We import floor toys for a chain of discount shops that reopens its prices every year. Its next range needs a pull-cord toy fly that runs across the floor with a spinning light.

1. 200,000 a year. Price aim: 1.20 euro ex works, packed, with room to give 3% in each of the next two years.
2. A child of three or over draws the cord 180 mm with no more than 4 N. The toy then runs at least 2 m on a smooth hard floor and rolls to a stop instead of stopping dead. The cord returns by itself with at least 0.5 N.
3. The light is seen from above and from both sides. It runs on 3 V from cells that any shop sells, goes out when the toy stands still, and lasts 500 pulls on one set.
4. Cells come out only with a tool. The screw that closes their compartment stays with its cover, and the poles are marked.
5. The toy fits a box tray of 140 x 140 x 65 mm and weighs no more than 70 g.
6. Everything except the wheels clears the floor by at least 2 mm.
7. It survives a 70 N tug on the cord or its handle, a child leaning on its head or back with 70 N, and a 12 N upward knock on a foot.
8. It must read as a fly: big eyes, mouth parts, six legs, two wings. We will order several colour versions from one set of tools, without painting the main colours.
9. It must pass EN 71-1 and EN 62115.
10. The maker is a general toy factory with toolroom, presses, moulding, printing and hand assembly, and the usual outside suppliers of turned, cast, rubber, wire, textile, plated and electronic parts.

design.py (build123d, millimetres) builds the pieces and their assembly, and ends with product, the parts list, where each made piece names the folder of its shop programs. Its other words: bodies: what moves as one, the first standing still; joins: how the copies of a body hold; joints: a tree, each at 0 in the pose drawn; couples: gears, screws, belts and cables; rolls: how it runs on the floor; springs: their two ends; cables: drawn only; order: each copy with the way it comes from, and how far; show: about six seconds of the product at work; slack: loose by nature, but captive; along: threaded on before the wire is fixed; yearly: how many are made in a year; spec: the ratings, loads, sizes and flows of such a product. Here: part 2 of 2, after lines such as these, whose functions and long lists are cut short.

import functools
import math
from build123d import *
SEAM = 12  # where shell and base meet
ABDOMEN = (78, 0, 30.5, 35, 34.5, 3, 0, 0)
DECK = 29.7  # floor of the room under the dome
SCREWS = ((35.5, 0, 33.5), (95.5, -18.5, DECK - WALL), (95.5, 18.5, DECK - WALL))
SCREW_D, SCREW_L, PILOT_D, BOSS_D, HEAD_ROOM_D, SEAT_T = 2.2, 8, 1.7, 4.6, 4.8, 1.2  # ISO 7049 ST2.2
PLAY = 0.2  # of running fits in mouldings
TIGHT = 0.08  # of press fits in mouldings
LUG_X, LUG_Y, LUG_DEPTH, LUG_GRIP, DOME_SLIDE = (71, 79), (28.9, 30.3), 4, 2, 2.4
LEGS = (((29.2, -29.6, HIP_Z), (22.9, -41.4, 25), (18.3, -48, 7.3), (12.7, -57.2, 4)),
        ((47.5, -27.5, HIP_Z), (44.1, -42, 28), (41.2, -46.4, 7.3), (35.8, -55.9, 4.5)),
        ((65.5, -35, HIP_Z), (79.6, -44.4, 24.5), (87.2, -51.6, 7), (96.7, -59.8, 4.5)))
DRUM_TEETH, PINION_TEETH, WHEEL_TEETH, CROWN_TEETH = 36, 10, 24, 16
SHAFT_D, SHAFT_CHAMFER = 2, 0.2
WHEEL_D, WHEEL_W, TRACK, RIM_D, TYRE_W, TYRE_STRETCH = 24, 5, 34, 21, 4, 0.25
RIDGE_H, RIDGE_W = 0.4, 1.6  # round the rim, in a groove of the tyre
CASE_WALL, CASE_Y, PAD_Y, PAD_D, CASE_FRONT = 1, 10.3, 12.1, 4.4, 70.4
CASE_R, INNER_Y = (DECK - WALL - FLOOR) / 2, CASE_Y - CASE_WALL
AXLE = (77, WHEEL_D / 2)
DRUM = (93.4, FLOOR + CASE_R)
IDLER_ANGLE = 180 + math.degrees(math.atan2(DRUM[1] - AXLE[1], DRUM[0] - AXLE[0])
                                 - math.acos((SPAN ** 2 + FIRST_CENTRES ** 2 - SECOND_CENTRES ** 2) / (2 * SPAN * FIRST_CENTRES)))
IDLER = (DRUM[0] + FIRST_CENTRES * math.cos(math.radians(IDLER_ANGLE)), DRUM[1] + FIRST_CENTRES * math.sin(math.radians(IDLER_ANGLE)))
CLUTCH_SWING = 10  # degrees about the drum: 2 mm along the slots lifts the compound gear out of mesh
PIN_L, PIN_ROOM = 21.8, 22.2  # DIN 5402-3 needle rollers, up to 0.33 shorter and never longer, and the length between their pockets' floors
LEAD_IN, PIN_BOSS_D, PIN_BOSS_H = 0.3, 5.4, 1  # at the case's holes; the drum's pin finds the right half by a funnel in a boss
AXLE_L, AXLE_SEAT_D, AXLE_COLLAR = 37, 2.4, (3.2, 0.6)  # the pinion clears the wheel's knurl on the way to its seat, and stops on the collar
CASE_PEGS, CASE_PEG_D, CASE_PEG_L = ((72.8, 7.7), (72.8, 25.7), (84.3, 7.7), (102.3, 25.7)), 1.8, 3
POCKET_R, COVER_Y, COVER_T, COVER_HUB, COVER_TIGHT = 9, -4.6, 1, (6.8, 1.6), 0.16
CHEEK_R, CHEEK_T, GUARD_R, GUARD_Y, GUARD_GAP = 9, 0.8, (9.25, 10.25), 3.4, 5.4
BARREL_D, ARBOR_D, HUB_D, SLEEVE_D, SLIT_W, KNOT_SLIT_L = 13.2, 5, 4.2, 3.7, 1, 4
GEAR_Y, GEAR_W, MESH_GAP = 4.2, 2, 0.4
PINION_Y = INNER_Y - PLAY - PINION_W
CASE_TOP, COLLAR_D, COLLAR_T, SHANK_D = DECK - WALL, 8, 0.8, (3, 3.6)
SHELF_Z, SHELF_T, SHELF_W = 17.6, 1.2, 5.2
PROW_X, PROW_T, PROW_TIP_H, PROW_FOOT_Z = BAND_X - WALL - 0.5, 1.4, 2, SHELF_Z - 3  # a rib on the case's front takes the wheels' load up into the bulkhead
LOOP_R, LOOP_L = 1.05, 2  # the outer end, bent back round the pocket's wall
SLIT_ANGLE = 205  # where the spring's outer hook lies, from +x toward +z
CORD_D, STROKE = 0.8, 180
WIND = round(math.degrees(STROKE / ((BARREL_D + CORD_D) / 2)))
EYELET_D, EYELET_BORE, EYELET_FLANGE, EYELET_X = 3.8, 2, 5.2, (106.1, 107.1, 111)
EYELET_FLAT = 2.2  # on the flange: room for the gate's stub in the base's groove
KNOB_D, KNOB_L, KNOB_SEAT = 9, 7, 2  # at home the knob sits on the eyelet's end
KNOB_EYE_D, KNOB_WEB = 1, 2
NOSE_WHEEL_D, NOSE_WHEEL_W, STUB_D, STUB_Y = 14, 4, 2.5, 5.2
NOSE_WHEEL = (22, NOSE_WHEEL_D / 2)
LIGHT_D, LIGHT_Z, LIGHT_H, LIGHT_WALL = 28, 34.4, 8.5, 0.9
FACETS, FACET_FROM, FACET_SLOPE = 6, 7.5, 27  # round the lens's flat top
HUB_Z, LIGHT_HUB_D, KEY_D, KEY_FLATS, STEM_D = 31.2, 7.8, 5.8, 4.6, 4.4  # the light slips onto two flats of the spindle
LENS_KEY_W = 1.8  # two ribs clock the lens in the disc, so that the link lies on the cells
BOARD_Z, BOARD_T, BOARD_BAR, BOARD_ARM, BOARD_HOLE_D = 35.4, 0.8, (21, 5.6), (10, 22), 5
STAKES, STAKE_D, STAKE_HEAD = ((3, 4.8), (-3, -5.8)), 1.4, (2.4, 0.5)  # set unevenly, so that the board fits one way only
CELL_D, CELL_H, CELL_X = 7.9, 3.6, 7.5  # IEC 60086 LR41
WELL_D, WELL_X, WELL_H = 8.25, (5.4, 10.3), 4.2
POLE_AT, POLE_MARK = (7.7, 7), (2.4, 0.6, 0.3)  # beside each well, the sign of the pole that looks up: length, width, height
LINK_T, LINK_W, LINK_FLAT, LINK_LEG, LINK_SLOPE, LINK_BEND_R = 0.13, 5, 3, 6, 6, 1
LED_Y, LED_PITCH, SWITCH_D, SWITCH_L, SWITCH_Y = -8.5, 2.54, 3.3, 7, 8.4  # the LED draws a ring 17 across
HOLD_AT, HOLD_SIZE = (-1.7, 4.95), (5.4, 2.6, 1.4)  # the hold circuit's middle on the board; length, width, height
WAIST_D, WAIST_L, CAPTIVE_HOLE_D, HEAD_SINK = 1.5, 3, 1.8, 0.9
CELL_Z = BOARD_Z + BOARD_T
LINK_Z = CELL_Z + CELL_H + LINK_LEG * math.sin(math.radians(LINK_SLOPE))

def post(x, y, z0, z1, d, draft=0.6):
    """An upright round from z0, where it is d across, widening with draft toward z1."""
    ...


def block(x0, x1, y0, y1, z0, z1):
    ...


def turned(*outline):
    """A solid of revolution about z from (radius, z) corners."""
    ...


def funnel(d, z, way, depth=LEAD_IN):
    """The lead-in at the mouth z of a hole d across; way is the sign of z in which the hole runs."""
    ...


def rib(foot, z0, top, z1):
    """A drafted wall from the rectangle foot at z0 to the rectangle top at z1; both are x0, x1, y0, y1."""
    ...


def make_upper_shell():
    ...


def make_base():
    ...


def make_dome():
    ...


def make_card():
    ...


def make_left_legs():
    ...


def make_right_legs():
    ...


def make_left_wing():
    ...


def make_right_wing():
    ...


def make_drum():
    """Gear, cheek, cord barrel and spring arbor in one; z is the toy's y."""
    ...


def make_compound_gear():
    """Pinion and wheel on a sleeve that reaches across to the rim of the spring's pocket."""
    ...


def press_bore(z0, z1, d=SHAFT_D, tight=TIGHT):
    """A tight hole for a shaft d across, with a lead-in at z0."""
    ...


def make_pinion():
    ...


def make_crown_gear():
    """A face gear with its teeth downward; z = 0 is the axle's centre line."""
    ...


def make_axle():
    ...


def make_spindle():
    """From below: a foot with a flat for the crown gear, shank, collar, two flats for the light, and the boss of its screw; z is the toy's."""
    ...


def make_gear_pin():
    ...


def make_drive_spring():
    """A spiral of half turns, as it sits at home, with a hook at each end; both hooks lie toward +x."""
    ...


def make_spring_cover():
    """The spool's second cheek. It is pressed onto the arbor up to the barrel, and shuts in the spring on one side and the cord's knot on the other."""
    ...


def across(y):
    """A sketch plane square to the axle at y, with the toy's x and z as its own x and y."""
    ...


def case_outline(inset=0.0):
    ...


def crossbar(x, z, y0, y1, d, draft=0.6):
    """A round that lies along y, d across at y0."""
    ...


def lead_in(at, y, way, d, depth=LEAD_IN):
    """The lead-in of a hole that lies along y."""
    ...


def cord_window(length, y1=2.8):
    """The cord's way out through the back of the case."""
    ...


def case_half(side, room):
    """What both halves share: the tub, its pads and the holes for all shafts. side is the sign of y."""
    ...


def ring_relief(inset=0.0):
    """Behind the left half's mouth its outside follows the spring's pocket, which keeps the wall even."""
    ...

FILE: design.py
def make_left_case():
    ledge, shelf = COVER_Y + COVER_T, SHELF_W / 2
    with BuildPart() as room:
        with BuildSketch(across(0)):
            add(case_outline(CASE_WALL))
            split(bisect_by=Plane.YZ.offset(DRUM[0] - 6.5), keep=Keep.BOTTOM)
        extrude(amount=INNER_Y, dir=(0, -1, 0), taper=0.6)
    with BuildPart() as p:
        add(case_half(-1, room.part))
        add(crossbar(*DRUM, GUARD_Y, -INNER_Y, 2 * GUARD_R[1], 0.8))
        add(ring_relief(), mode=Mode.SUBTRACT)
        add([crossbar(*DRUM, COVER_Y - 0.3, GUARD_Y, 2 * GUARD_R[0], 0.8), crossbar(*DRUM, -INNER_Y, COVER_Y, 2 * POCKET_R, 1)], mode=Mode.SUBTRACT)
        add([lead_in(DRUM, GUARD_Y, -1, 2 * GUARD_R[0] + 0.2), lead_in(DRUM, -INNER_Y, -1, SHAFT_D + 0.1), cord_window(6, GUARD_Y)], mode=Mode.SUBTRACT)
        with BuildSketch(across(GUARD_Y)), Locations(DRUM), Locations(Rot(0, 0, SLIT_ANGLE)), Locations((POCKET_R + 0.5, LOOP_R + 0.1)):
            Rectangle(3, SLIT_W + 0.6)  # slit for the spring's outer hook
        extrude(amount=INNER_Y + GUARD_Y, dir=(0, -1, 0), taper=0.6, mode=Mode.SUBTRACT)
        with BuildSketch(across(GUARD_Y)), Locations(DRUM), Locations(Rot(0, 0, IDLER_ANGLE - CLUTCH_SWING / 2)), Locations((POCKET_R + 0.5, 0)):
            Rectangle(3, GUARD_GAP)  # the compound gear's sleeve lies in this gap of the guard, which holds it upright until the case is shut
        extrude(amount=GUARD_Y - ledge, dir=(0, -1, 0), taper=0.6, mode=Mode.SUBTRACT)
        with BuildPart():  # the spindle's lower bearing, a shelf in the corner of two walls
            with BuildSketch(across(shelf)), Locations((AXLE[0] + shelf, SHELF_Z + SHELF_T / 2)):
                Rectangle(AXLE[0] + shelf - CASE_FRONT - 0.5, SHELF_T, align=(Align.MAX, Align.CENTER))
            extrude(amount=shelf + INNER_Y + 0.1, dir=(0, -1, 0), taper=-0.6)
            add(block(CASE_FRONT, AXLE[0] - shelf, 0, SHELF_W, SHELF_Z - 1, SHELF_Z + 2), mode=Mode.SUBTRACT)
            add(post(AXLE[0], 0, SHELF_Z - 0.2, SHELF_Z + 2, SHANK_D[0] + 0.3, 0), mode=Mode.SUBTRACT)
        with BuildSketch(across(0)):  # the prow, whose foot the shelf backs
            Polygon((PROW_X, CASE_TOP), (PROW_X, CASE_TOP - PROW_TIP_H), (CASE_FRONT + CASE_WALL, PROW_FOOT_Z), (AXLE[0] - SHANK_D[1], CASE_TOP), align=None)
            add(case_outline(CASE_WALL / 2), mode=Mode.SUBTRACT)
        extrude(amount=PROW_T, dir=(0, -1, 0), taper=0.6)
        r = CASE_PEG_D / 2
        with Locations([Location((x, 0, z), (-90, 0, 0)) for x, z in CASE_PEGS]):
            add(turned((0, 0), (r, 0), (r, CASE_PEG_L - 0.4), (r - 0.3, CASE_PEG_L), (0, CASE_PEG_L)))
    return p.part


def make_right_case():
    boss = INNER_Y - PIN_BOSS_H
    with BuildPart() as room:
        extrude(across(0) * case_outline(CASE_WALL), amount=INNER_Y, dir=(0, 1, 0), taper=0.6)
        add(crossbar(*DRUM, boss, INNER_Y, PIN_BOSS_D), mode=Mode.SUBTRACT)
    with BuildPart() as p:
        add(case_half(1, room.part))
        add([crossbar(x, z, 0, CASE_PEG_L + 0.6, CASE_PEG_D - TIGHT, 0) for x, z in CASE_PEGS], mode=Mode.SUBTRACT)
        add([lead_in(DRUM, boss, 1, SHAFT_D + 0.1, 2 * LEAD_IN), *(lead_in(at, 0, 1, CASE_PEG_D - TIGHT) for at in CASE_PEGS)], mode=Mode.SUBTRACT)
    return p.part


def make_drive_wheel():
    """z runs outward from the end of the hub."""
    middle, r = TRACK / 2 - PAD_Y - PLAY, RIM_D / 2
    inner, outer = middle - WHEEL_W / 2, middle + WHEEL_W / 2
    with BuildPart() as p:
        with BuildSketch(Plane.XZ):
            Polygon((0, 0), (HUB_D / 2, 0), (HUB_D / 2 + 0.1, outer - 1), (r - 1.1, outer - 1), (r - 1, inner), (r, inner),
                    (r, middle - RIDGE_W / 2), (r + RIDGE_H, middle), (r, middle + RIDGE_W / 2), (r, outer - 0.3), (r - 0.3, outer), (0, outer), align=None)
        revolve(axis=Axis.Z)
        add(press_bore(0, AXLE_L / 2 - PAD_Y - PLAY), mode=Mode.SUBTRACT)
    return p.part


def make_tyre():
    bore = RIM_D / 2 - TYRE_STRETCH
    with BuildPart() as p:
        with BuildSketch(Plane.XZ) as section:
            Polygon((bore, 0), (WHEEL_D / 2, 0), (WHEEL_D / 2, TYRE_W), (bore, TYRE_W),
                    (bore, (TYRE_W + RIDGE_W) / 2), (bore + RIDGE_H, TYRE_W / 2), (bore, (TYRE_W - RIDGE_W) / 2), align=None)
            fillet(section.vertices().group_by(Axis.X)[-1], 0.7)
        revolve(axis=Axis.Z)
    return p.part


def make_front_wheel():
    r, w, stub = NOSE_WHEEL_D / 2, NOSE_WHEEL_W / 2, STUB_D / 2
    with BuildPart() as p:
        with BuildSketch(Plane.XZ):
            Polygon((0, 0), (r, 0), (r - 0.1, w - 0.6), (r - 0.6, w), (r - 1.3, w), (r - 1.5, 0.6), (stub + 0.7, 0.6), (stub + 0.6, w + 0.2),
                    (stub, w + 0.2), (stub, STUB_Y - 0.3), (stub - 0.3, STUB_Y), (0, STUB_Y), align=None)
            mirror(about=Plane.XZ)
        revolve(axis=Axis.Z)
    return p.part


def make_eyelet():
    flange, length, r = EYELET_X[1] - EYELET_X[0], EYELET_X[2] - EYELET_X[0], EYELET_BORE / 2
    with BuildPart() as p:
        with BuildSketch(Plane.XZ) as section:
            Polygon((r, 0), (EYELET_FLANGE / 2, 0), (EYELET_FLANGE / 2, flange), (EYELET_D / 2, flange), (EYELET_D / 2, length), (r, length), align=None)
            fillet(section.vertices().group_by(Axis.X)[0].sort_by(Axis.Y)[0], 0.9)
            fillet(section.vertices().group_by(Axis.X)[0].sort_by(Axis.Y)[-1], 0.4)
        revolve(axis=Axis.Z)
        add(block(EYELET_FLAT, EYELET_FLANGE, -EYELET_FLANGE, EYELET_FLANGE, 0, flange), mode=Mode.SUBTRACT)
    return p.part


def make_pull_knob():
    """A pear with a pocket for the cord's knot; z runs away from the tail."""
    r, seat, eye = KNOB_D / 2, (EYELET_D + PLAY) / 2, KNOB_EYE_D / 2
    with BuildPart() as p:
        with BuildSketch(Plane.XZ):
            with BuildLine():
                Polyline((seat + 1.4, -KNOB_SEAT), (seat + 0.7, -KNOB_SEAT), (seat, 1.2 - KNOB_SEAT), (seat, 0), (eye + 0.3, 0), (eye, 0.4), (eye, KNOB_WEB), (r - 2.2, KNOB_WEB),
                         (r - 1.5, KNOB_L - 3), (r - 1.4, KNOB_L), (r - 0.7, KNOB_L))
                ThreePointArc((r - 0.7, KNOB_L), (r - 0.2, KNOB_L - 0.9), (r, KNOB_L - 2))
                ThreePointArc((r, KNOB_L - 2), (r - 0.3, 1.3), (seat + 1.4, -KNOB_SEAT))
            make_face()
        revolve(axis=Axis.Z)
    return p.part


# ================================================================ light: z = 0 where lens and disc meet
def light_disc(staked):
    """The light's floor, with its keyed hub and the wells for the cells; its two pegs are staked over the board, or straight as moulded."""
    r, hub_foot, board, spigot = LIGHT_D / 2, HUB_Z - LIGHT_Z, BOARD_Z - LIGHT_Z, LIGHT_D / 2 - LIGHT_WALL - 0.07
    (x0, x1), (length, stroke_w, high), (head_d, head_h) = WELL_X, POLE_MARK, STAKE_HEAD
    with BuildPart() as well:
        add(post(CELL_X, 0, WELL_H, 0, WELL_D + 2 * LIGHT_WALL + 0.1))
        add([post(CELL_X, 0, 0, WELL_H, WELL_D), Pos(CELL_X, 0) * funnel(WELL_D, WELL_H, -1)], mode=Mode.SUBTRACT)
        add(rib((x0, x1, -r, r), 0, (x0 + 0.05, x1 - 0.05, -r, r), WELL_H), mode=Mode.INTERSECT)
        add(block(CELL_X - 0.45, CELL_X + 0.45, -2, 2, 0, board))  # backs the board under the cell
    with BuildPart() as p:
        with BuildSketch(Plane.XZ):
            hub = LIGHT_HUB_D / 2
            Polygon((0, hub_foot), (hub - 0.05, hub_foot), (hub, -LIGHT_WALL), (r - 0.3, -LIGHT_WALL), (r, -0.7), (r, 0), (spigot, 0), (spigot, 0.8),
                    (spigot - 0.3, 1.1), (spigot - 0.9, 1.1), (spigot - 0.9, 0), (hub, 0), (hub - 0.05, board), (0, board), align=None)
        revolve(axis=Axis.Z)
        with BuildSketch(Plane.XY.offset(hub_foot)):
            Circle((KEY_D + PLAY) / 2)
            Rectangle(2 * KEY_D, KEY_FLATS + 0.14, mode=Mode.INTERSECT)
        extrude(amount=board - hub_foot, taper=-0.55, mode=Mode.SUBTRACT)
        add([block(-(LENS_KEY_W + PLAY) / 2, (LENS_KEY_W + PLAY) / 2, side * (r - 3), side * r, 0, 2) for side in (-1, 1)], mode=Mode.SUBTRACT)
        add([well.part, well.part.mirror(Plane.YZ)])
        with BuildSketch():
            with Locations((POLE_AT[0], POLE_AT[1]), (-POLE_AT[0], POLE_AT[1])):
                Rectangle(length, stroke_w)
            with Locations((-POLE_AT[0], POLE_AT[1])):
                Rectangle(stroke_w, length)
        extrude(amount=high)
        top, peg = board + BOARD_T, STAKE_D / 2
        head = ((head_d / 2, top), (head_d / 2, top + 0.25), (head_d / 2 - 0.4, top + head_h), (0, top + head_h))
        tail = ((peg, top + 1.1), (peg - 0.25, top + 1.35), (0, top + 1.35))
        with Locations(*STAKES):
            add(turned((0, 0), (peg + 0.5, 0), (peg + 0.5, board), (peg, board), (peg, top), *(head if staked else tail)))
    return p.part


def make_light_disc():
    return light_disc(staked=True)


def lens_body(inset):
    """A low drum whose top is cut back in facets."""
    r, h, slope = LIGHT_D / 2 - inset, LIGHT_H - inset, math.radians(FACET_SLOPE)
    edge = FACET_FROM - inset * math.tan(slope / 2)
    with BuildPart() as p:
        for z, reach in ((0, edge + h / math.tan(slope)), (h, edge)):
            with BuildSketch(Plane.XY.offset(z)):
                RegularPolygon(reach, FACETS, major_radius=False, rotation=180 / FACETS)
        loft(ruled=True)
        add(post(0, 0, 0, h, 2 * r, -1), mode=Mode.INTERSECT)
    return p.part


def make_light_lens():
    """The clear cap and cell cover. The screw draws its middle boss onto the link and the spindle; two ribs keep the link in line with the cells."""
    link, seat, wall, side = LINK_Z + LINK_T - LIGHT_Z, LIGHT_H - HEAD_SINK, LIGHT_D / 2 - LIGHT_WALL, LINK_W / 2 + PLAY
    with BuildPart() as fittings:
        add(rib((-2, 2, side + 0.05, side + 0.85), link - 2, (-2.1, 2.1, side, side + 0.9), LIGHT_H))
        add(rib((-LENS_KEY_W / 2, LENS_KEY_W / 2, wall - 0.8, wall + 0.3), 0, (-LENS_KEY_W / 2 - 0.1, LENS_KEY_W / 2 + 0.1, wall - 0.9, wall + 0.3), LIGHT_H))
        mirror(about=Plane.XZ)
        add(post(0, 0, link, LIGHT_H, HEAD_ROOM_D + 2 * LIGHT_WALL - 0.2))
    with BuildPart() as p:
        add(lens_body(0))
        add(lens_body(LIGHT_WALL) - fittings.part, mode=Mode.SUBTRACT)
        add([post(0, 0, seat, LIGHT_H, HEAD_ROOM_D - 0.2), post(0, 0, link, seat, SCREW_D + PLAY, 0)], mode=Mode.SUBTRACT)
    return p.part


def board_outline():
    with BuildSketch() as s:
        Rectangle(*BOARD_BAR)
        Rectangle(*BOARD_ARM)
        fillet(s.vertices(), 0.8)
        Circle(BOARD_HOLE_D / 2, mode=Mode.SUBTRACT)
        with Locations(*STAKES):
            Circle((STAKE_D + 0.1) / 2, mode=Mode.SUBTRACT)
    return s.sketch


def board_holes():
    """x, y and diameter for the leads of the LED and of the spring contact."""
    return [(x, LED_Y, 0.8) for x in (LED_PITCH / 2, -LED_PITCH / 2)] + [(x, SWITCH_Y, 0.8) for x in (-SWITCH_L / 2, SWITCH_L / 2)]


def make_light_board():
    with BuildPart() as p:
        extrude(board_outline(), amount=BOARD_T)
        add([post(x, y, 0, BOARD_T, d, 0) for x, y, d in board_holes()], mode=Mode.SUBTRACT)
    return p.part


def make_cell_link():
    """A leaf that joins the two cells in series and presses them onto the board; z = 0 under its middle."""
    slope = math.radians(LINK_SLOPE)
    tip = Vector(LINK_FLAT + LINK_LEG * math.cos(slope), -LINK_LEG * math.sin(slope))
    with BuildPart() as p:
        with BuildSketch(Plane.XZ):
            with BuildLine():
                under = FilletPolyline((-tip.X, tip.Y), (-LINK_FLAT, 0), (LINK_FLAT, 0), tip, radius=LINK_BEND_R)
                offset(under, amount=LINK_T, side=Side.LEFT)
            make_face()
        extrude(amount=LINK_W / 2, both=True)
        Hole(CAPTIVE_HOLE_D / 2)
    return p.part


# ================================================================ bought parts
def make_cell():
    """LR41, with its plus face on z = 0."""
    with BuildPart() as p:
        add(turned((0, 0), (CELL_D / 2, 0), (CELL_D / 2, CELL_H - 0.6), (CELL_D / 2 - 0.4, CELL_H - 0.3), (2.9, CELL_H - 0.3), (2.8, CELL_H), (0, CELL_H)))
    return p.part


def make_led():
    """A 3 mm lamp with its leads clipped; flange on z = 0."""
    with BuildPart() as p:
        Cylinder(1.5, 5.1, align=(Align.CENTER, Align.CENTER, Align.MIN))
        fillet(p.edges().sort_by(Axis.Z)[-1], 1.4)
        Cylinder(1.9, 1, align=(Align.CENTER, Align.CENTER, Align.MIN))
        add([post(x, 0, 0, -BOARD_T - 0.4, 0.6, 0) for x in (-LED_PITCH / 2, LED_PITCH / 2)])
    return p.part


def make_spring_contact():
    """A can in which a soft coil swings against a pin when it is spun or shaken; it lies on z = 0, and its sleeve keeps it off the pads."""
    with BuildPart() as p:
        with Locations((0, 0, SWITCH_D / 2)):
            Cylinder(SWITCH_D / 2, SWITCH_L + 1, rotation=(0, 90, 0))
        add([post(x, 0, SWITCH_D / 2, -BOARD_T - 0.3, 0.6, 0) for x in (-SWITCH_L / 2, SWITCH_L / 2)])
    return p.part


def make_hold_circuit():
    """MOSFET, capacitor and two resistors, soldered side by side under one drop of epoxy; it lies on z = 0."""
    length, width, high = HOLD_SIZE
    x, y = length / 2, width / 2
    with BuildPart() as p:
        add(rib((-x, x, -y, y), 0, (0.2 - x, x - 0.2, 0.2 - y, y - 0.2), high))
    return p.part


def make_screw():
    """A cross-recessed pan-head tapping screw."""
    d, length = SCREW_D, SCREW_L
    r, head, high = d / 2, 0.95 * d, 0.82 * d
    with BuildPart() as p:
        add(turned((0, -length), (0.1 * d, -length), (r, high - length), (r, 0), (head, 0), (head, 0.58 * high), (0.67 * head, high), (0, high)))
        with BuildSketch(Plane.XY.offset(high)):
            Rectangle(d, d / 4)
            Rectangle(d / 4, d)
        extrude(amount=-r, mode=Mode.SUBTRACT)
    return p.part


def make_light_screw():
    """The captive kind: a plain waist between head and thread."""
    with BuildPart() as p:
        add(make_screw())
        add(turned((WAIST_D / 2, 0), (SCREW_D, 0), (SCREW_D, -WAIST_L), (WAIST_D / 2, -WAIST_L)), mode=Mode.SUBTRACT)
    return p.part


# ================================================================ assembly
def meshing(toward, phase, driver, follower):
    """The angle of a tooth of the follower, when the driver has a tooth at phase and the follower lies in the direction toward."""
    return toward + 180 - (180 - driver * (toward - phase)) / follower


def on_shaft(at, y=0.0, phase=0.0):
    """A place on a shaft that lies along y; phase runs from +x toward +z."""
    return Pos(at[0], y, at[1]) * Rot(-90, 0, 0) * Rot(0, 0, -phase)


def round_drum(r, angle, y):
    return [DRUM[0] + r * math.cos(math.radians(angle)), y, DRUM[1] + r * math.sin(math.radians(angle))]


IDLER_PHASE = meshing(IDLER_ANGLE, 0, DRUM_TEETH, PINION_TEETH)
AXLE_PHASE = meshing(math.degrees(math.atan2(AXLE[1] - IDLER[1], AXLE[0] - IDLER[0])), IDLER_PHASE, WHEEL_TEETH, PINION_TEETH)
CROWN_PHASE = 90 - (90 - AXLE_PHASE) * PINION_TEETH / CROWN_TEETH + 180 / CROWN_TEETH
SPRING_Y = (COVER_Y - INNER_Y) / 2

if __name__ == "__main__":
    pin, wheel, tyre, cell, screw = make_gear_pin(), make_drive_wheel(), make_tyre(), make_cell(), make_screw()
    hubs = [Pos(AXLE[0], side * (PAD_Y + PLAY), AXLE[1]) * Rot(-90 * side, 0, 0) for side in (-1, 1)]
    tyre_seat = Pos(0, 0, (TRACK - TYRE_W) / 2 - PAD_Y - PLAY)
    light = Pos(AXLE[0], 0, 0)
    assembly = Compound(children=[
        Location() * make_base(),  # Base-1
        Location() * make_upper_shell(),  # Upper shell-1
        Location() * make_dome(),  # Dome-1
        Pos(ABDOMEN[0], 0, DECK) * make_card(),  # Card-1
        Location() * make_left_legs(),  # Left legs-1
        Location() * make_right_legs(),  # Right legs-1
        Location() * make_left_wing(),  # Left wing-1
        Location() * make_right_wing(),  # Right wing-1
        Location() * make_left_case(),  # Left case-1
        Location() * make_right_case(),  # Right case-1
        on_shaft(DRUM, SPRING_Y, SLIT_ANGLE) * make_drive_spring(),  # Drive spring-1
        on_shaft(DRUM, COVER_Y) * make_spring_cover(),  # Spring cover-1
        on_shaft(DRUM, -PIN_L / 2) * pin,  # Gear pin-1
        on_shaft(IDLER, -PIN_L / 2) * pin,  # Gear pin-2
        on_shaft(DRUM) * make_drum(),  # Drum-1
        on_shaft(IDLER, 0, IDLER_PHASE) * make_compound_gear(),  # Compound gear-1
        on_shaft(AXLE, -AXLE_L / 2) * make_axle(),  # Axle-1
        on_shaft(AXLE, PINION_Y, AXLE_PHASE) * make_pinion(),  # Pinion-1
        *[hub * wheel for hub in hubs],  # Drive wheel
        *[hub * tyre_seat * tyre for hub in hubs],  # Tyre
        on_shaft(NOSE_WHEEL) * make_front_wheel(),  # Front wheel-1
        Pos(EYELET_X[0], 0, SEAM) * Rot(0, 90, 0) * make_eyelet(),  # Eyelet-1
        Pos(EYELET_X[2], 0, SEAM) * Rot(0, 90, 0) * make_pull_knob(),  # Pull knob-1
        light * Pos(0, 0, AXLE[1]) * make_crown_gear(),  # Crown gear-1
        light * make_spindle(),  # Spindle-1
        light * Pos(0, 0, LIGHT_Z) * make_light_disc(),  # Light disc-1
        light * Pos(0, 0, LIGHT_Z) * make_light_lens(),  # Light lens-1
        light * Pos(0, 0, BOARD_Z) * make_light_board(),  # Light board-1
        light * Pos(0, LED_Y, CELL_Z) * make_led(),  # LED-1
        light * Pos(0, SWITCH_Y, CELL_Z) * make_spring_contact(),  # Spring contact-1
        light * Pos(*HOLD_AT, CELL_Z) * make_hold_circuit(),  # Hold circuit-1
        light * Pos(CELL_X, 0, CELL_Z) * cell,  # Cell-1
        light * Pos(-CELL_X, 0, CELL_Z + CELL_H) * Rot(180, 0, 0) * cell,  # Cell-2
        light * Pos(0, 0, LINK_Z) * make_cell_link(),  # Cell link-1
        light * Pos(0, 0, LIGHT_Z + LIGHT_H - HEAD_SINK) * make_light_screw(),  # Light screw-1
        *[Pos(x, y, z - SEAT_T) * Rot(180, 0, 0) * screw for x, y, z in SCREWS],  # Screw
    ])


def made(name, material, finish, **more):
    return {name: {"folder": name.lower().replace(" ", "_"), "material": material, "finish": finish, **more}}


ORANGE, GREEN, YELLOW, WING_TINT, WHITE = "#ff7f0a plastic", "#4fd02a plastic", "#f7d800 plastic", "#d6d600 translucent plastic", "white plastic"
Y, Z = [0, 1, 0], [0, 0, 1]
CORD_R = (BARREL_D + CORD_D) / 2

product = {
    "name": "Pull-cord toy fly with a spinning light",
    "yearly": 200000,
    "pieces": {
        **made("Base", "PP", GREEN), **made("Upper shell", "ABS", ORANGE),
        **made("Dome", "ABS", "clear"),  # the clear grade, MABS, which takes tapping screws without cracking
        **made("Card", "card", "#3c5f28 card"),
        **made("Left legs", "PP", YELLOW), **made("Right legs", "PP", YELLOW),
        **made("Left wing", "PP", WING_TINT), **made("Right wing", "PP", WING_TINT),
        **made("Left case", "ABS", WHITE), **made("Right case", "ABS", WHITE), **made("Spring cover", "PP", WHITE),
        **made("Drive spring", "spring steel", "spring steel", flexible=True),
        **made("Drum", "acetal (POM)", WHITE), **made("Compound gear", "PA6", WHITE),
        **made("Pinion", "acetal (POM)", WHITE), **made("Crown gear", "PA6", WHITE),
        **made("Axle", "cold-heading steel C10C", "nickel"), **made("Spindle", "acetal (POM)", WHITE),
        **made("Drive wheel", "PP", GREEN), **made("Tyre", "TPE", "black rubber"), **made("Front wheel", "PP", GREEN),
        **made("Eyelet", "acetal (POM)", WHITE), **made("Pull knob", "PP", YELLOW),
        **made("Light disc", "PS", "clear", set=True), **made("Light lens", "PS", "clear"),
        **made("Light board", "FR4", "white plastic"),
        **made("Cell link", "stainless spring steel 301", "nickel", flexible=True),
        "Gear pin": {"bought": f"needle roller DIN 5402-3 {SHAFT_D} x {PIN_L}, hardened, as a pin", "finish": "steel", "material": "bearing steel 100Cr6", "grams": 0.54},
        "Screw": {"bought": f"TAPPING {SCREW_D}x{SCREW_L}"},
        "Light screw": {"bought": f"captive pan-head tapping screw {SCREW_D} x {SCREW_L} for battery covers, waisted", "finish": "zinc steel", "material": "steel", "grams": 0.3,
                        "threads": [{"male": True, "d": SCREW_D, "pitch": -1, "from": [0, 0, -WAIST_L], "to": [0, 0, -SCREW_L]}]},
        "Cell": {"bought": "alkaline button cell LR41, 1.5 V, 30 mAh", "finish": "nickel", "material": "steel", "grams": 0.6},
        "LED": {"bought": "red LED 3 mm, 2 V 20 mA, leads clipped", "finish": "clear", "material": "epoxy", "grams": 0.1},
        "Hold circuit": {"bought": "logic-level MOSFET SOT-23, capacitor 1 uF, resistors 1 Mohm and 82 ohm in size 0402, under a drop of epoxy",
                         "finish": "black plastic", "material": "epoxy", "grams": 0.05},
        "Spring contact": {"bought": "spring vibration switch 3.3 x 8 in an insulating sleeve, 12 V 20 mA", "finish": "black plastic", "material": "brass", "grams": 0.15},
    },
    "bodies": {
        "body": ["Base-1"],
        "drum": ["Drum-1", "Spring cover-1"],
        "clutch pin": ["Gear pin-1", "Gear pin-2"],
        "compound gear": ["Compound gear-1"],
        "axle": ["Axle-1", "Pinion-1", "Drive wheel-1", "Drive wheel-2", "Tyre-1", "Tyre-2"],
        "front wheel": ["Front wheel-1"],
        "light": ["Spindle-1", "Crown gear-1", "Light disc-1", "Light lens-1", "Light board-1", "LED-1", "Spring contact-1",
                  "Hold circuit-1", "Cell-1", "Cell-2", "Cell link-1", "Light screw-1"],
        "knob": ["Pull knob-1"],
    },
    "joins": [
        ["Card-1", "Upper shell-1", "glue"],
        # each peg is pressed in until its ring springs out under the socket
        ["Left wing-1", "Left legs-1", "press"], ["Right wing-1", "Right legs-1", "press"],
        # the pegs hold the halves until the motor is seated; then the base's ribs hold them shut
        ["Right case-1", "Left case-1", "press"],
        # pinion and wheels sit on knurls, the crown gear on a flat; each tyre is stretched over a ridge
        ["Pinion-1", "Axle-1", "press"], ["Spring cover-1", "Drum-1", "press"],
        ["Drive wheel-1", "Axle-1", "press"], ["Drive wheel-2", "Axle-1", "press"],
        ["Tyre-1", "Drive wheel-1", "press"], ["Tyre-2", "Drive wheel-2", "press"],
        ["Crown gear-1", "Spindle-1", "press"], ["Light disc-1", "Light board-1", "stake"],
        ["LED-1", "Light board-1", "solder"], ["Spring contact-1", "Light board-1", "solder"], ["Hold circuit-1", "Light board-1", "solder"],
    ],
    # No controller and no motor: the hand winds the spring, and all axes follow the drum.
    # Drawing the cord carries the compound gear's pin up its slots, out of mesh with the axle; the spring's pull draws it back in.
    "joints": [
        {"name": "clutch", "type": "hinge", "on": "body", "moves": "clutch pin", "at": [DRUM[0], 0, DRUM[1]], "axis": Y, "range": [0, CLUTCH_SWING]},
        # the knob on the eyelet ends the drum's range at home, and the cord's inner knot at full stroke
        {"name": "drum", "type": "hinge", "on": "clutch pin", "moves": "drum", "at": [DRUM[0], 0, DRUM[1]], "axis": Y, "range": [0, WIND]},
        {"name": "compound gear", "type": "hinge", "on": "clutch pin", "moves": "compound gear", "at": [IDLER[0], GEAR_Y + GEAR_W, IDLER[1]], "axis": Y},
        {"name": "axle", "type": "hinge", "on": "body", "moves": "axle", "at": [AXLE[0], 0, AXLE[1]], "axis": Y},
        {"name": "front wheel", "type": "hinge", "on": "body", "moves": "front wheel", "at": [NOSE_WHEEL[0], 0, NOSE_WHEEL[1]], "axis": Y},
        {"name": "light", "type": "hinge", "on": "body", "moves": "light", "at": [AXLE[0], 0, SHELF_Z], "axis": Z},
        {"name": "cord", "type": "slide", "on": "body", "moves": "knob", "at": [EYELET_X[2], 0, SEAM], "axis": [1, 0, 0], "range": [0, STROKE], "slack": True},
    ],
    "couples": [
        {"follows": "cord", "drive": "drum", "ratio": STROKE / WIND, "between": ["Pull knob-1", "Drum-1"], "cable": True},
        {"follows": "compound gear", "drive": "drum", "ratio": -DRUM_TEETH / PINION_TEETH, "between": ["Compound gear-1", "Drum-1"]},
        {"follows": "axle", "drive": "compound gear", "ratio": -WHEEL_TEETH / PINION_TEETH, "between": ["Pinion-1", "Compound gear-1"]},
        {"follows": "light", "drive": "axle", "ratio": -PINION_TEETH / CROWN_TEETH, "between": ["Crown gear-1", "Pinion-1"]},
    ],
    "springs": [{"copy": "Drive spring-1", "from": ["body", round_drum(POCKET_R + 1.6, SLIT_ANGLE - 10, SPRING_Y)], "to": ["drum", round_drum(2, SLIT_ANGLE, SPRING_Y)]}],
    "rolls": {"along": [-1, 0, 0], "wheels": [["axle", "Tyre-1", "Tyre-2"], ["front wheel", "Front wheel-1"]], "driven_by": "axle"},
    # Electrics, all inside the light: one rail of 3 V and 12 mA, from two LR41 cells in series through the cell link.
    # The spring contact charges a hold capacitor at the gate of a MOSFET, which feeds the LED; the board's copper is the only wiring.
    "cables": [{"d": CORD_D, "finish": "white fabric", "through": [
        ["drum", round_drum(CORD_R - 3.1, 90, -0.4), [0, 0, 1]], ["body", round_drum(CORD_R, 65, -0.4), [0.9, 0, -0.42]],
        ["body", round_drum(CORD_R, 35, -0.2), [0.57, 0, -0.82]],
        ["body", [EYELET_X[1], 0, SEAM], [1, 0, 0]], ["knob", [EYELET_X[2] + KNOB_WEB + 1, 0, SEAM], [1, 0, 0]]]}],
    "order": [
        {"group": "axle", "steps": [{"put": ["Axle-1"]}, {"put": ["Pinion-1"], "from": Y, "travel": 20}]},
        # the cord is knotted into the barrel before the cover shuts its slit, and then wound on
        {"group": "spool", "steps": [{"put": ["Drum-1"]}, {"put": ["Spring cover-1"], "from": [0, -1, 0], "travel": 10}]},
        {"group": "motor", "steps": [
            {"put": ["Left case-1"]},
            {"put": ["Spindle-1"], "from": Z, "travel": 20},
            {"put": ["Crown gear-1"], "path": [[0, 0, -4], [0, 15, 0]]},  # pressed up against an anvil on the spindle's top, so the case bears nothing
            {"put": ["Drive spring-1"], "from": Y, "travel": 20},
            # the guard centres the spool and the funnel takes the spring's hook; a tug on the cord, laid in its window, shows that it has caught
            {"put": ["@spool"], "from": Y, "travel": 30},
            {"put": ["@axle"], "from": Y, "travel": 30},
            {"put": ["Compound gear-1"], "from": Y, "travel": 20},
            {"put": ["Gear pin-1", "Gear pin-2"], "from": Y, "travel": 25},  # each stands upright in its gear
            {"put": ["Right case-1"], "from": Y, "travel": 25},
            {"put": ["Drive wheel-1"], "from": [0, -1, 0], "travel": 12},
            {"put": ["Drive wheel-2"], "from": Y, "travel": 12},
            {"put": ["Tyre-1"], "from": [0, -1, 0], "travel": 8},
            {"put": ["Tyre-2"], "from": Y, "travel": 8}]},
        {"group": "lamp board", "steps": [{"put": ["Light board-1"]}, {"put": ["Hold circuit-1", "LED-1", "Spring contact-1"], "from": Z, "travel": 6}]},
        {"group": "lamp", "steps": [{"put": ["Light disc-1"]}, {"put": ["@lamp board"], "from": Z, "travel": 12}]},
        {"group": "lens", "steps": [
            {"put": ["Light lens-1"]},
            {"put": ["Cell link-1"], "from": [0, 0, -1], "travel": 12},
            {"put": ["Light screw-1"], "from": Z, "travel": 12}]},
        {"put": ["Base-1"]},
        {"put": ["Front wheel-1"], "from": Z, "travel": 20},
        {"put": ["@motor"], "from": Z, "travel": 35},
        {"put": ["Eyelet-1"], "from": Z, "travel": 25},
        {"put": ["Pull knob-1"], "from": [1, 0, 0], "travel": 10},  # tied on with the cord drawn three turns, which preloads the spring
        {"put": ["Left legs-1", "Right legs-1"], "from": Z, "travel": 35},
        {"put": ["Upper shell-1"], "from": Z, "travel": 35},
        {"put": ["Screw-1"], "from": [0, 0, -1], "travel": 40},
        {"put": ["Card-1"], "from": Z, "travel": 20},
        {"put": ["@lamp"], "from": Z, "travel": 20},
        {"put": ["Cell-1", "Cell-2"], "from": Z, "travel": 12},
        {"put": ["@lens"], "from": Z, "travel": 15},  # its screw is driven into the spindle
        {"put": ["Dome-1"], "path": [[DOME_SLIDE, 0, 0], [0, 0, 25]]},
        {"put": ["Screw-2", "Screw-3"], "from": [0, 0, -1], "travel": 40},
        {"put": ["Left wing-1", "Right wing-1"], "from": Z, "travel": 40},
    ],
    "show": [
        {"move": {"drum": WIND}, "seconds": 1.8},
        {"light": True, "seconds": 0.2},
        {"move": {"drum": 0}, "seconds": 4, "steady": True},
    ],
    "spec": {"grams": 58, "volts": 3,
             "work": [{"drive": "drum", "by": "spring", "out": "cord", "travel": STROKE, "newtons": 0.5}],
             "loads": [{"on": "Drum-1", "newtons": 70, "way": [1, 0, 0]},  # a child's tug at the end of the cord
                       {"on": "Pull knob-1", "newtons": 70, "way": [1, 0, 0]},  # the same tug, where the knot bears on the knob
                       {"on": "Left legs-1", "newtons": 12, "way": Z, "at": list(LEGS[2][3])}]},  # a knock on a hind toe
}
